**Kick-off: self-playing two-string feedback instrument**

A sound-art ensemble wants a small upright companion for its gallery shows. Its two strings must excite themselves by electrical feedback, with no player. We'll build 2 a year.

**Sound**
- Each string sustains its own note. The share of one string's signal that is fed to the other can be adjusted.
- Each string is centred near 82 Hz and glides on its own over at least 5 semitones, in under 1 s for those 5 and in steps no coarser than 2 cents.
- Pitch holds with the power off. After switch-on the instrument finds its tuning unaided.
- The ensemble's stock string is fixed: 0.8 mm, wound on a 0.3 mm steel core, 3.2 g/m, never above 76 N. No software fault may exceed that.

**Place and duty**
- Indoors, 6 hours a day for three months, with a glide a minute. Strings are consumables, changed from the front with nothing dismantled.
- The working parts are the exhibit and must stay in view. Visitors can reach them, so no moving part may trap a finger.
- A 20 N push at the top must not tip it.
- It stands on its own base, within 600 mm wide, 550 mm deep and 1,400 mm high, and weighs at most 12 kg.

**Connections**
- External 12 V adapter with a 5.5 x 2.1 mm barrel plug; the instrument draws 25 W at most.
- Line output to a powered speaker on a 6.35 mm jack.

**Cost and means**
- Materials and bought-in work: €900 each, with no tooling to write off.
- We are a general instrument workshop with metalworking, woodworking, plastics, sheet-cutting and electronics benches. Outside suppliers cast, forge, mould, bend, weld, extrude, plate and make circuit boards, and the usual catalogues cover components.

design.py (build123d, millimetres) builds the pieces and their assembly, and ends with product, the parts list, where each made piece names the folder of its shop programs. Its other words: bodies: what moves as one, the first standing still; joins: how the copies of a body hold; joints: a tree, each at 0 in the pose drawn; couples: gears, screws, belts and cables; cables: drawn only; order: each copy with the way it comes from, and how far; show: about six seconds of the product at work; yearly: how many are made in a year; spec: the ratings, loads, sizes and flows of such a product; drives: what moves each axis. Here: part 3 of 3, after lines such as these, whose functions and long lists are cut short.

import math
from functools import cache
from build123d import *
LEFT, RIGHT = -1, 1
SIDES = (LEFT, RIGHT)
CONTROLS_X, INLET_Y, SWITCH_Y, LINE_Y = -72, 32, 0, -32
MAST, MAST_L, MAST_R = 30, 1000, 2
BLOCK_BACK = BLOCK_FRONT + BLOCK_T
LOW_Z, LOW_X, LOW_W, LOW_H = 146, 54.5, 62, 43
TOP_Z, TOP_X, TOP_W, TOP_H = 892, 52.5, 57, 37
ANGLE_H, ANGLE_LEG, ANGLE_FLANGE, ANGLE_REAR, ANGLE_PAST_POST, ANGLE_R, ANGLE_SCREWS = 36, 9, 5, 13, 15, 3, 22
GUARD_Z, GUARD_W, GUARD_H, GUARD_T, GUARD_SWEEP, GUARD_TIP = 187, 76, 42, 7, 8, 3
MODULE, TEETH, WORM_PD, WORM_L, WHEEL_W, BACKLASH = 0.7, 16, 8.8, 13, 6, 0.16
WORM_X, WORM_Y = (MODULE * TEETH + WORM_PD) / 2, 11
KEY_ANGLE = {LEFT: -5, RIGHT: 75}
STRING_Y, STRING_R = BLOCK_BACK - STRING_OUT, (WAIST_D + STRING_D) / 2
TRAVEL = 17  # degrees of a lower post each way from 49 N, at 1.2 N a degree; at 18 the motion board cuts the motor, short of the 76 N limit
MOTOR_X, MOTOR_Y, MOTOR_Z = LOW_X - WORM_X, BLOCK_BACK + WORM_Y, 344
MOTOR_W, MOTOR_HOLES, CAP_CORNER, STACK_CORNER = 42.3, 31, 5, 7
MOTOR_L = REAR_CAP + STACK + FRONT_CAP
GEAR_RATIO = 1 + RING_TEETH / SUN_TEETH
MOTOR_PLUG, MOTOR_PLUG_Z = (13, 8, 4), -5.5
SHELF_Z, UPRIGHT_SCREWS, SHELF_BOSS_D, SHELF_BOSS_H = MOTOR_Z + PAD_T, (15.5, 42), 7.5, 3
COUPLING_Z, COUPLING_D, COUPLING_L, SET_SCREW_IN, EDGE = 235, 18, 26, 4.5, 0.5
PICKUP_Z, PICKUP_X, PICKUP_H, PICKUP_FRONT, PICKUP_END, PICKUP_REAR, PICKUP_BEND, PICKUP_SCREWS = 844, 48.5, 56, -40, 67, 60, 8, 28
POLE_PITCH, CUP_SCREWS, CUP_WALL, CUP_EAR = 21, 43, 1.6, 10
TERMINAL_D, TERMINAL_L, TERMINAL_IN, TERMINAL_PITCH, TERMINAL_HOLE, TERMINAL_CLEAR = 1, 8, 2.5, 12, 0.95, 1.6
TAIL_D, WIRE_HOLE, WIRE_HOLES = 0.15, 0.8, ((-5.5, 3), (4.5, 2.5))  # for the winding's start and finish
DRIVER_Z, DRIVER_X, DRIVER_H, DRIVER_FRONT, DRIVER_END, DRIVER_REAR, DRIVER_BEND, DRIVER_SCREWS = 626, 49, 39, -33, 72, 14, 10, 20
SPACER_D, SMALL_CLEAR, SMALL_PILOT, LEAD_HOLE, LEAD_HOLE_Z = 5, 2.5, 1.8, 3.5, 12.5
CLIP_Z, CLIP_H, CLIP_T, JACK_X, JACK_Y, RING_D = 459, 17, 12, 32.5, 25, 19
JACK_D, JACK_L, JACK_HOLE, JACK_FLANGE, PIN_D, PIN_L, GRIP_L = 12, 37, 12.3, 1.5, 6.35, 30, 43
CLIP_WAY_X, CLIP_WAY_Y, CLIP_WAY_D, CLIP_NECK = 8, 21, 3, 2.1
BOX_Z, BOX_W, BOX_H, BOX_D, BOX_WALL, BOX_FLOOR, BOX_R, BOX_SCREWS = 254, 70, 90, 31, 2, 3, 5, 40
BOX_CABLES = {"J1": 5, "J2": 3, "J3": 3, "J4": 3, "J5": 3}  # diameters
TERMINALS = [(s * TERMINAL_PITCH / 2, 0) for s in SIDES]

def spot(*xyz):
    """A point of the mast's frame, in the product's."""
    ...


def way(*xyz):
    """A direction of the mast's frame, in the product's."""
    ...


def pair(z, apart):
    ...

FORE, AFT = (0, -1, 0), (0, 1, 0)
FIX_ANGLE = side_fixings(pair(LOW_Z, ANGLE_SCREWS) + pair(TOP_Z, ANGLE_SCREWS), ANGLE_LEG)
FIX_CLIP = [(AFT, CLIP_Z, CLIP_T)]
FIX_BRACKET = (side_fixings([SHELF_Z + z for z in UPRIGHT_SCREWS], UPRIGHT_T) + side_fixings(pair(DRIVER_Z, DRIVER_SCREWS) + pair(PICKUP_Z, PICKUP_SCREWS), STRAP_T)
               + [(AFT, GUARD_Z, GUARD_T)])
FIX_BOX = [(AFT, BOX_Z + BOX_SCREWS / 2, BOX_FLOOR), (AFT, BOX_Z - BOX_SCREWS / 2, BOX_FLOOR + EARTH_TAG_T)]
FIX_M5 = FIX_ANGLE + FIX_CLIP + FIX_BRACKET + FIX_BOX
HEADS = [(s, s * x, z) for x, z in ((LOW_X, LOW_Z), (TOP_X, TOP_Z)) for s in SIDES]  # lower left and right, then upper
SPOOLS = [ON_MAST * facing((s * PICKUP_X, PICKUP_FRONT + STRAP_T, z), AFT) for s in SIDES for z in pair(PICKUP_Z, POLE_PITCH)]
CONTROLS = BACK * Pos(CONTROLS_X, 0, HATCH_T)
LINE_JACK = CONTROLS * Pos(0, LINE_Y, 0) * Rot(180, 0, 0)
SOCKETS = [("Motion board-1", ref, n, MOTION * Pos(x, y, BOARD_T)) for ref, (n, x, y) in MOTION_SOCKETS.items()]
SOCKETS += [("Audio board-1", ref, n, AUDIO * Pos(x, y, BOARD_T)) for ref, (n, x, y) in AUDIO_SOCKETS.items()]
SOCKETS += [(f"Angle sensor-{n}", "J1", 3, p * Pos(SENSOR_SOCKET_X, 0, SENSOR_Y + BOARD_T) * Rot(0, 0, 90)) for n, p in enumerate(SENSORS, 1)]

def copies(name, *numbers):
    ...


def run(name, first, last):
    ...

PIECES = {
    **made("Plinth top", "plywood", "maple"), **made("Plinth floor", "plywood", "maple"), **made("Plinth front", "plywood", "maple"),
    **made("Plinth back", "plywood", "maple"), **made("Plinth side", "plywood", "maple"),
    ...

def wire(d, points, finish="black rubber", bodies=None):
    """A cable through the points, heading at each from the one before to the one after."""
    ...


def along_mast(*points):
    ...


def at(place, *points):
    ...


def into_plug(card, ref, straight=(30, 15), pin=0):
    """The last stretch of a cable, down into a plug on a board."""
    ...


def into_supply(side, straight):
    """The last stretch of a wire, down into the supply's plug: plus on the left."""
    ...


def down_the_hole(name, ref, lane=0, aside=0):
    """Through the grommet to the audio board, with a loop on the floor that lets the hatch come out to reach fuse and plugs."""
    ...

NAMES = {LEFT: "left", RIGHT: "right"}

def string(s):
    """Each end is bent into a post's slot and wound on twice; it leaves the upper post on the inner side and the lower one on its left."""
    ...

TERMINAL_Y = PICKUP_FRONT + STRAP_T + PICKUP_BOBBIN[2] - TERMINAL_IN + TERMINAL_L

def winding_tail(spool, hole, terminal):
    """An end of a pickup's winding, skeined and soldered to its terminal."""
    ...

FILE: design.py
def pickup_lead(s, k):
    """From a coil's inner terminal, down the mast's rear slot, to a tag of the jack."""
    x, z, lane, apart = s * (PICKUP_X - TERMINAL_PITCH / 2), PICKUP_Z + k * POLE_PITCH / 2, (s * 2.2, 9.5 + k), 1.3 * k
    start = [(x, TERMINAL_Y + y, z - drop) for y, drop in (((0, 0), (4, 0), (14, 5)) if k > 0 else ((0, 0), (4, 0), (10, 1)))]
    loop = [(-39 + 4 * k, 5 + k, 829 + 2 * k), (-27, 15 + apart, 811 + k), (-16, 22 + apart, 795)] if s == LEFT else [(39, 5 + 2 * k, 829 + 2 * k), (26, 17 + apart, 811 + k), (16, 22 + apart, 795)]
    return wire(1.6, along_mast(*start, *loop, (s * 7, 21 + apart, 775), (lane[0], 17 + apart, 755), (*lane, 735), (*lane, 715), (*lane, 530), (*lane, 510), (lane[0], 17 + apart, 492),
                                (s * 5, 25 + apart, 482), (s * 13, JACK_Y + 2 + apart, 479), (s * 22, JACK_Y + 2 * k, 486), (s * (JACK_X - 1.5), JACK_Y + 2 * k, 493)))


def sensor_lead(n, s):
    """From a lower post's sensor, behind the cable guard, into the driver box."""
    ref = f"J{3 + n}"
    return wire(BOX_CABLES[ref], into_plug(f"Angle sensor-{n}", "J1", (5,))[::-1]
                + along_mast((s * 43, 28, 150), (s * 34, 34, 161), (s * 24, 36, 178), (s * 15, 42, 193), (s * 12, 55, 201), (s * 13, 62, 211), (s * 14.5, 58, 219.5))
                + into_plug("Motion board-1", ref, (11, 5)))


def driver_lead(s):
    x, z, lane = s * DRIVER_X, DRIVER_Z - LEAD_HOLE_Z, (s * CLIP_WAY_X, CLIP_WAY_Y)
    loop = [(-45, -9, 607), (-39, 1, 598), (-27, 13, 594), (-14, 21, 586), (*lane, 565)] if s == LEFT else [(54, -11, 608), (55, -6, 598), (47, -1, 586), (29, 9, 574), (14, 20, 561), (*lane, 540)]
    behind = -6 + s * 1.5
    return wire(2.4, along_mast((x, -37, z + 0.8), (x, -33, z), (x, -28, z), (x, -21, z), *loop, (*lane, 520), (*lane, 470), (*lane, 450), (*lane, 440), (s * 2 - 3, 36, 380),
                                (behind, 50, 315), (behind, 51, 290), (behind, 51, 215), (behind + 3, 52, 185), (15 + s * 1.5, 50, 115), (24 + s * 1.5, 50, 86), (31 + s * 1.5, 50, 62), (24 + s * 1.5, 58, 34))
                + down_the_hole("drivers", "J5" if s == LEFT else "J6", s * 8, s * 1.2))


GRIP_END = CLIP_Z - CLIP_H / 2 - JACK_FLANGE - GRIP_L
PLUG_END = (MOTOR_Y + MOTOR_W / 2 + 1 + MOTOR_PLUG[1], MOTOR_Z + MOTOR_PLUG_Z)

# Supply: an external 12 V 5 A adapter -> inlet -> switch (cuts motors and amplifiers) -> audio board J1 (JST VH, 10 A) -> fuse T 2.5 A.
#   12 V motor rail, 1.07 A: audio board J2 -> link cable -> motion board J1 -> two DRV8825 (2.2 A peak), set to 0.8 A peak, 1/8 step.
#   12 V audio rail, 0.5 A, behind a choke: two TL074 (preamplifier, band-pass, limiter, cross-feed mixer), two LM380 amplifiers, limited to 0.6 W a coil.
#   5 V logic, 50 mA: the Arduino Nano's own regulator; it also feeds the angle sensors and the LM339.
# Left and right motor: motion board J2 and J3, four-core leads. There is no brake: the worms lock themselves.
# Left and right angle sensor: three-core leads to motion board J4 and J5, and on to the Nano's A2 and A3, so a post's place is known at switch-on.
#   Each is set once to span 60 degrees about the post's middle, where the upper key tunes the string to 83 Hz (49 N).
#   Beyond 18 degrees either way (71 N), or with a lead off, the LM339 holds that motor's driver in reset, whatever the program does.
#   The key socket is then turned back by hand, with the power off and its cover pushed up.
# Left and right pickup: two leads to its jack, screened cable to audio board J3 and J4; on through the link to the Nano's A0 and A1,
#   where its program measures the pitch. The program is no part of this design.
# Left and right driver coil: twisted pairs from audio board J5 and J6. Line out: J7, from the preamplifiers, ahead of the limiters.
# The mast is earthed at motion board J1, through a slot nut under which the anodising is scraped off.
# A lead of several cores is drawn as one cable. The driver coils' leads are anchored in their holes with hot-melt, which isn't drawn
CABLES = [
    *[string(s) for s in SIDES],
    *[winding_tail(p, hole, terminal) for p in SPOOLS for hole, terminal in zip(WIRE_HOLES, TERMINALS)],
    *[pickup_lead(s, k) for s in SIDES for k in (-1, 1)],
    *[wire(0.6, along_mast(*[(s * (PICKUP_X + TERMINAL_PITCH / 2), TERMINAL_Y - 1, z) for z in pair(PICKUP_Z, POLE_PITCH - TERMINAL_D)]), "copper")
      for s in SIDES],  # the two coils of a pickup in series
    *[sensor_lead(n, s) for n, s in enumerate(SIDES, 1)],
    *[driver_lead(s) for s in SIDES],
    wire(5, along_mast((-JACK_X, JACK_Y, GRIP_END), (-JACK_X, JACK_Y, 390), (-31, 30, 360), (-28, 46, 325), (-25, 54, 295), (-24, 55, 260), (-24, 54, 205), (-22, 47, 130),
                       (-21, 45, 90), (-15, 45, 56), (3, 46, 32)) + down_the_hole("left pickup", "J3", -10)),
    wire(5, along_mast((JACK_X, JACK_Y, GRIP_END), (JACK_X, JACK_Y, 392), (35, 26, 365), (37, 26, 335), (46, 28, 302), (56, 34, 278), (50, 47, 259), (33, 56, 247), (21, 57, 225),
                       (17, 53, 185), (16, 45, 135), (20, 44, 104), (28, 44, 84), (34, 43, 60), (28, 39, 32)) + down_the_hole("right pickup", "J4", 12)),
    wire(BOX_CABLES["J2"], along_mast((-MOTOR_X, *PLUG_END), (-45.5, 28, 337), (-51, 35, 330), (-61, 36, 317), (-74, 33, 298), (-75, 34, 279), (-62, 42, 267), (-45, 56, 270), (-30, 64, 280), (-17.5, 61.5, 285.5))
         + into_plug("Motion board-1", "J2", (12, 4))),
    wire(BOX_CABLES["J3"], along_mast((MOTOR_X, *PLUG_END), (MOTOR_X, 29, 342), (42, 36, 355), (36, 38, 367), (25, 40, 373), (14, 44, 366), (9, 52, 348), (11, 64, 315), (12, 67, 301), (12, 61, 290))
         + into_plug("Motion board-1", "J3", (11, 4))),
    wire(BOX_CABLES["J1"], into_plug("Motion board-1", "J1", (12, 4))[::-1]
         + along_mast((6, 67, 225), (23, 76, 234), (43, 71, 238), (55, 62, 226), (51, 55, 210), (41, 54, 196), (36, 51, 170), (41, 47, 120), (41, 47, 98), (38, 50, 70), (41, 50, 48), (39, 49, 28))
         + down_the_hole("link", "J2")),
    wire(1, along_mast((0, 19, 225.5), (0, 19.6, 220), (0, 22.5, 214.5), (0, 28, 213), (1, 35, 212), (0, 41, 212.5), (-2.8, 44.6, 215.5), (-4.4, 43.6, 219.4))
         + into_plug("Motion board-1", "J1", (2,), 3.75), "green plastic"),
    wire(1.6, at(CONTROLS, (0, INLET_Y - 1.5, -13), (0, INLET_Y - 2, -20), (0, INLET_Y - 9, -28), (-2, 10, -30), (-3.5, 1, -24), (-3.5, SWITCH_Y, -17)), "red plastic"),
    wire(1.6, at(CONTROLS, (3.5, SWITCH_Y, -17), (4, SWITCH_Y, -26), (13, 10, -47), (31, 30, -56)) + into_supply(LEFT, (18, 8)), "red plastic"),
    wire(1.6, at(CONTROLS, (0, INLET_Y + 1.5, -13), (1, INLET_Y + 2, -24), (10, 38, -48), (31, 47, -61)) + into_supply(RIGHT, (21, 9))),
    wire(3, at(LINE_JACK, (0, 0, JACK_L + 6), (0, 0, JACK_L + 16), (14, 1, 72), (50, 4, 76), (90, 8, 68)) + into_plug("Audio board-1", "J7", (24, 10))),
]

BODIES, JOINTS, COUPLES, DRIVES = {"frame": ["Plinth top-1"]}, [], [], []
for n, s in enumerate(SIDES, 1):
    side, top = NAMES[s], n + 2
    BODIES[f"{side} rotor"] = copies("Motor rotor", n)
    BODIES[f"{side} worm"] = [f"{name}-{n}" for name in ("Gearhead output", "Coupling", "Shank", "Key socket", "Socket screw", "Tuner key", "Tuner worm")] + copies("Set screw", 2 * n - 1, 2 * n)
    BODIES[f"{side} post"] = [f"{name}-{n}" for name in ("Tuner post", "Tuner wheel", "Magnet holder", "Sensor magnet")]
    BODIES[f"{side} key"] = [f"Tuner worm-{top}"]  # its bare square takes the loose key
    BODIES[f"{side} upper post"] = [f"Tuner post-{top}", f"Tuner wheel-{top}"]
    for name, where, axis, more in (
            ("worm", (s * MOTOR_X, MOTOR_Y, COUPLING_Z), (0, 0, 1), {"range": [-TRAVEL * TEETH, TRAVEL * TEETH]}),  # the controller's limit, read from the post's sensor
            ("rotor", (s * MOTOR_X, MOTOR_Y, MOTOR_Z - MOTOR_L / 2), (0, 0, 1), {}),
            ("post", (s * LOW_X, BLOCK_BACK, LOW_Z), FORE, {}),
            ("key", (s * (TOP_X - WORM_X), MOTOR_Y, TOP_Z), (0, 0, 1), {"holds_by": [f"Tuner worm-{top}", f"Tuner wheel-{top}"]}),
            ("upper post", (s * TOP_X, BLOCK_BACK, TOP_Z), FORE, {})):
        JOINTS.append({"name": f"{side} {name}", "type": "hinge", "on": "frame", "moves": f"{side} {name}", "at": spot(*where), "axis": way(*axis), **more})
    COUPLES += [{"follows": f"{side} rotor", "drive": f"{side} worm", "ratio": GEAR_RATIO, "between": [f"Motor rotor-{n}", f"Gearhead output-{n}"], "unit": True},
                {"follows": f"{side} post", "drive": f"{side} worm", "ratio": s / TEETH, "between": [f"Tuner wheel-{n}", f"Tuner worm-{n}"]},
                {"follows": f"{side} upper post", "drive": f"{side} key", "ratio": s / TEETH, "between": [f"Tuner wheel-{top}", f"Tuner worm-{top}"]}]
    # At 0.8 A peak the motor gives 0.16 N m at rest and 0.11 N m at 518 rpm on 12 V; times 5.18 x 0.9. A string at 76 N asks 0.1 N m.
    # Cut off at full speed, the rotor's 8 mJ turn the post 0.3 degrees further, to 71 N.
    DRIVES.append({"joint": f"{side} worm", "by": [f"Motor stator-{n}", f"Motor rotor-{n}"], "rated": 0.5, "peak": 0.7, "speed": 600, "brake": False})

XH_PLUGGED = [(card, f"Socket {w}-way-{k}", f"Plug {w}-way-{k}") for w in (2, 3, 4) for k, card in enumerate([c for c, ref, n, p in SOCKETS if n == w], 1)]
PLUGGED = XH_PLUGGED + [("Audio board-1", "Supply socket-1", "Supply plug-1")]
JOINS = [
    ["Slot plug-1", "Mast-1", "press"], ["Grommet-1", "Plinth top-1", "press"], ["Switch-1", "Hatch-1", "snap"],
    *[[foot, "Plinth floor-1", "glue"] for foot in run("Plinth foot", 1, 4)],
    *[[f"Pickup winding-{n}", f"Pickup bobbin-{n}", "linked"] for n in range(1, 5)],
    *[[f"Pickup terminal-{n}", f"Pickup bobbin-{(n + 1) // 2}", "press"] for n in range(1, 9)],
    *[[f"Magnet holder-{n}", f"{name}-{n}", "glue"] for name in ("Tuner post", "Sensor magnet") for n in (1, 2)],
    *[[f"Driver winding-{n}", f"Driver bobbin-{n}", "linked"] for n in (1, 2)],
    *[[f"{name}-{n}", f"Driver bobbin-{n}", "glue"] for name in ("Driver core", "Diamond") for n in (1, 2)],
    *[[f"Magnet-{4 + n}", f"Driver core-{n}", "magnet"] for n in (1, 2)],
    *[[f"Jack plug-{n}", f"Jack-{n}", "snap"] for n in (1, 2)],
    *[[socket, card, "solder"] for card, socket, plug in PLUGGED],
    ["Supply plug-1", "Supply socket-1", "snap"],
    # The other JST plugs hold by their sprung contacts and a small ramp, and pull out by hand
    *[[f"Motor plug-{n}", f"Motor rear cap-{n}", "press"] for n in (1, 2)],
    *[[plug, socket, "press"] for card, socket, plug in XH_PLUGGED],
]


def put(names, toward=None, travel=60):
    return {"put": names, **({"from": list(toward), "travel": travel} if toward else {})}


def wound(names):
    return {"put": names, "in_place": "wound"}


def tied(names):
    return {"put": names, "in_place": "tied"}


def fitted(name, steps, toward, travel=60):
    """A group that is built aside and then put in."""
    return [{"group": name, "steps": steps}, put([f"@{name}"], toward, travel)]


def screwed(face, heights):
    """The flanged screws for the slot nuts of that face at those heights."""
    screws = run("Block screw", 1, len(FIX_ANGLE)) + run("Clip screw", 1, len(FIX_CLIP)) + run("Bracket screw", 1, len(FIX_BRACKET)) + run("Box mounting screw", 1, len(FIX_BOX))
    return put([screw for screw, (f, z, grip) in zip(screws, FIX_M5) if f == face and z in heights], way(*face), 80)


def with_washers(screw, washer, numbers, toward):
    """Each screw goes in with its washer on it."""
    return [step for n in numbers for step in fitted(f"{screw.lower()} {n}", [put([f"{washer}-{n}"]), put([f"{screw}-{n}"], toward)], toward)]


def board_steps(card, toward):
    return [put([card]), put([socket for c, socket, plug in PLUGGED if c == card], toward, 20)]


def plugs(card):
    return [plug for c, socket, plug in PLUGGED if c == card]


ABOVE, BELOW, BEFORE, BEHIND = way(0, 0, 1), way(0, 0, -1), way(*FORE), way(*AFT)

def side_steps(n, s):
    face, out, side, both = (s, 0, 0), way(s, 0, 0), NAMES[s], (2 * n - 1, 2 * n)
    flat = way(math.sin(math.radians(KEY_ANGLE[s])), -math.cos(math.radians(KEY_ANGLE[s])), 0)
    head = lambda k, case: [f"Tuner case {side}-{case}"] + [f"Tuner {name}-{k}" for name in ("worm", "post", "wheel")]
    motor = ([f"{name}-{n}" for name in ("Motor rear cap", "Motor stator", "Motor winding", "Motor front cap", "Motor rotor", "Gearhead case", "Gearhead screw", "Gearhead output")]
             + copies("Tie bolt", *both) + copies("Rotor bearing", *both) + copies("Output bearing", *both))
    return [
        put([f"Lower angle-{n}", f"Upper angle-{n}"], out), screwed(face, pair(LOW_Z, ANGLE_SCREWS) + pair(TOP_Z, ANGLE_SCREWS)),
        put(head(n, 1) + [f"Tuner key-{n}"], BEHIND, 90), put(head(n + 2, 2) + [f"Tuner cap-{n}"], BEHIND, 90), put(copies("Tuner screw", n, n + 2), BEHIND),
        put([f"Lower block-{n}", f"Upper block-{n}"], BEFORE), *with_washers("Peg bush", "Peg washer", (n, n + 2), BEFORE),
        *fitted(f"{side} sensor magnet", [put([f"Magnet holder-{n}"]), put([f"Sensor magnet-{n}"], BEHIND)], BEHIND), put([f"Sensor cap-{n}"], BEHIND),
        *fitted(f"{side} sensor", board_steps(f"Angle sensor-{n}", BEHIND), BEHIND), put(copies("Sensor screw", *both), BEHIND), put(plugs(f"Angle sensor-{n}"), BEHIND),
        {"group": f"{side} drive", "steps": [
            put(motor), put([f"Motor pad-{n}"], ABOVE), put([f"Motor bracket {side}-1"], ABOVE), put(copies("Motor screw", *both), ABOVE, 110),
            put([f"Cover collar-{n}"], BELOW), put(copies("Collar screw", *both), BELOW),
            put([f"Coupling-{n}"], BELOW), put([f"Set screw-{2 * n}"], flat, 30),
            *fitted(f"{side} socket", [put([f"Key socket-{n}"]), put([f"Shank-{n}"], ABOVE), put([f"Socket screw-{n}"], flat, 30)], BELOW),
            put([f"Set screw-{2 * n - 1}"], flat, 30), put([f"Key cover-{n}"], BELOW, 120),
            put([f"Cover screw-{2 * n - 1}"], BEFORE), put([f"Cover screw-{2 * n}"], out), put([f"Motor plug-{n}"], BEHIND, 20)]},
        {"put": [f"@{side} drive"], "path": [way(0, 0, 45), way(s * 90, 0, 0)]}, screwed(face, [SHELF_Z + z for z in UPRIGHT_SCREWS]),
        *fitted(f"{side} driver", [
            put([f"Driver bracket-{n}"]), put([f"Magnet-{4 + n}"], BEFORE),
            *fitted(f"{side} driver coil", [put([f"Driver bobbin-{n}"]), wound([f"Driver winding-{n}"]), put([f"Driver core-{n}"], BEFORE)], BEFORE),
            put(copies("Spacer", *both), BEFORE), put([f"Diamond-{n}"], BEFORE), put(copies("Coil screw", *[4 + k for k in both]), BEFORE)], out, 90),
        screwed(face, pair(DRIVER_Z, DRIVER_SCREWS)),
        *fitted(f"{side} pickup", [
            put([f"Pickup bracket-{n}"]),
            *fitted(f"{side} pickup coils", [
                put([f"Pickup cup-{n}"]), put(copies("Magnet", *both), BEFORE),
                *[step for k in both for step in fitted(f"pickup coil {k}", [
                    put([f"Pickup bobbin-{k}"]), put(copies("Pickup terminal", 2 * k - 1, 2 * k), BEHIND), wound([f"Pickup winding-{k}"])], BEFORE)]], BEHIND, 110),
            put(copies("Coil screw", *both), BEFORE), put(copies("Pole screw", *both), BEFORE)], out, 90),
        screwed(face, pair(PICKUP_Z, PICKUP_SCREWS))]


ORDER = [
    put(["Plinth front-1"]), put(run("Plinth side", 1, 2), AFT), put(run("Plinth screw", 1, 4), FORE),
    put(["Plinth back-1"], AFT), put(run("Plinth screw", 5, 8), AFT),
    put(["Plinth top-1"], (0, 0, 1)), put(run("Plinth screw", 9, 16), (0, 0, 1)),
    *fitted("instrument", [
        put(["Mast-1"]), put(run("Slot nut M6", 1, 4), BELOW, 130), put(run("Slot nut M5", 1, len(FIX_M5)), ABOVE, MAST_L), put(["Slot plug-1"], ABOVE),
        put(["Foot-1"], BEFORE), *with_washers("Foot screw", "Foot washer", (1, 2), BEFORE),
        put(["Rear leg-1"], BEHIND), *with_washers("Foot screw", "Foot washer", (3, 4), BEHIND),
        *side_steps(1, LEFT), *side_steps(2, RIGHT),
        put(["Cable guard-1"], BEHIND), screwed(AFT, [GUARD_Z]),
        *fitted("jacks", [put(["Jack clip-1"]), put(run("Jack", 1, 2), BELOW), put(run("Jack nut", 1, 2), ABOVE), put(run("Jack plug", 1, 2), BELOW)], BEHIND),
        screwed(AFT, [CLIP_Z]), put(["Driver box-1"], BEHIND), put(["Earth tag-1"], BEHIND), screwed(AFT, pair(BOX_Z, BOX_SCREWS)),
        *fitted("motion board", board_steps("Motion board-1", BEHIND), BEHIND), put(run("Box screw", 1, 4), BEHIND), put(plugs("Motion board-1"), BEHIND),
        tied(["Cable tie 5-5", *run("Cable tie 3", 1, 4)]), put(["Box lid-1"], BEHIND), put(run("Box screw", 5, 8), BEHIND)], (0, 0, 1)),
    *with_washers("Toe screw", "Wood washer", (1, 2, 3), (0, 0, -1)),
    put(["Grommet-1"], (0, 0, -1)), tied(run("Cable tie 5", 1, 4)),  # the plugs drop through the open hole; the grommet closes round the cables from below
    put(["Plinth floor-1"], (0, 0, -1)), put(run("Plinth screw", 17, 24), (0, 0, -1)), put(run("Plinth foot", 1, 4), (0, 0, -1)),
    *fitted("hatch", [
        put(["Hatch-1"]), put(["Supply inlet-1", "Switch-1", "Jack-3"], AFT), put(["Inlet nut-1", "Jack nut-3"], FORE),
        put(run("Stand-off", 1, 6), FORE), put(run("Stand-off screw", 1, 6), AFT),
        *fitted("audio board", board_steps("Audio board-1", FORE), FORE), put(run("Stand-off screw", 7, 12), FORE), put(plugs("Audio board-1"), FORE)], AFT, 80),
    put(run("Hatch screw", 1, 4), AFT),
]

STRING_PULL = 76
product = {
    "name": "Self-playing two-string feedback instrument",
    "yearly": 2,
    "pieces": PIECES,
    "bodies": BODIES,
    "joins": JOINS,
    "joints": JOINTS,
    "couples": COUPLES,
    "drives": DRIVES,
    "cables": CABLES,
    "order": ORDER,
    "show": [{"move": {"left key": 90, "right key": -75}, "seconds": 1},
             {"move": {"left worm": 240, "right worm": 240}, "seconds": 1.3},
             {"move": {"left worm": -240, "right worm": 60}, "seconds": 1.5},
             {"move": {"left worm": -120, "right worm": -240}, "seconds": 1.2},
             {"move": {"left worm": 0, "right worm": 0}, "seconds": 1}],
    "spec": {"grams": 11400,  # an estimate: 3.8 kg of instrument, the rest plinth
             "volts": 12, "watts": 25,
             "loads": [{"on": f"Tuner post-{n}", "newtons": STRING_PULL, "way": ABOVE if z == LOW_Z else BELOW, "at": spot(x, STRING_Y, z)} for n, (s, x, z) in enumerate(HEADS, 1)]},
}
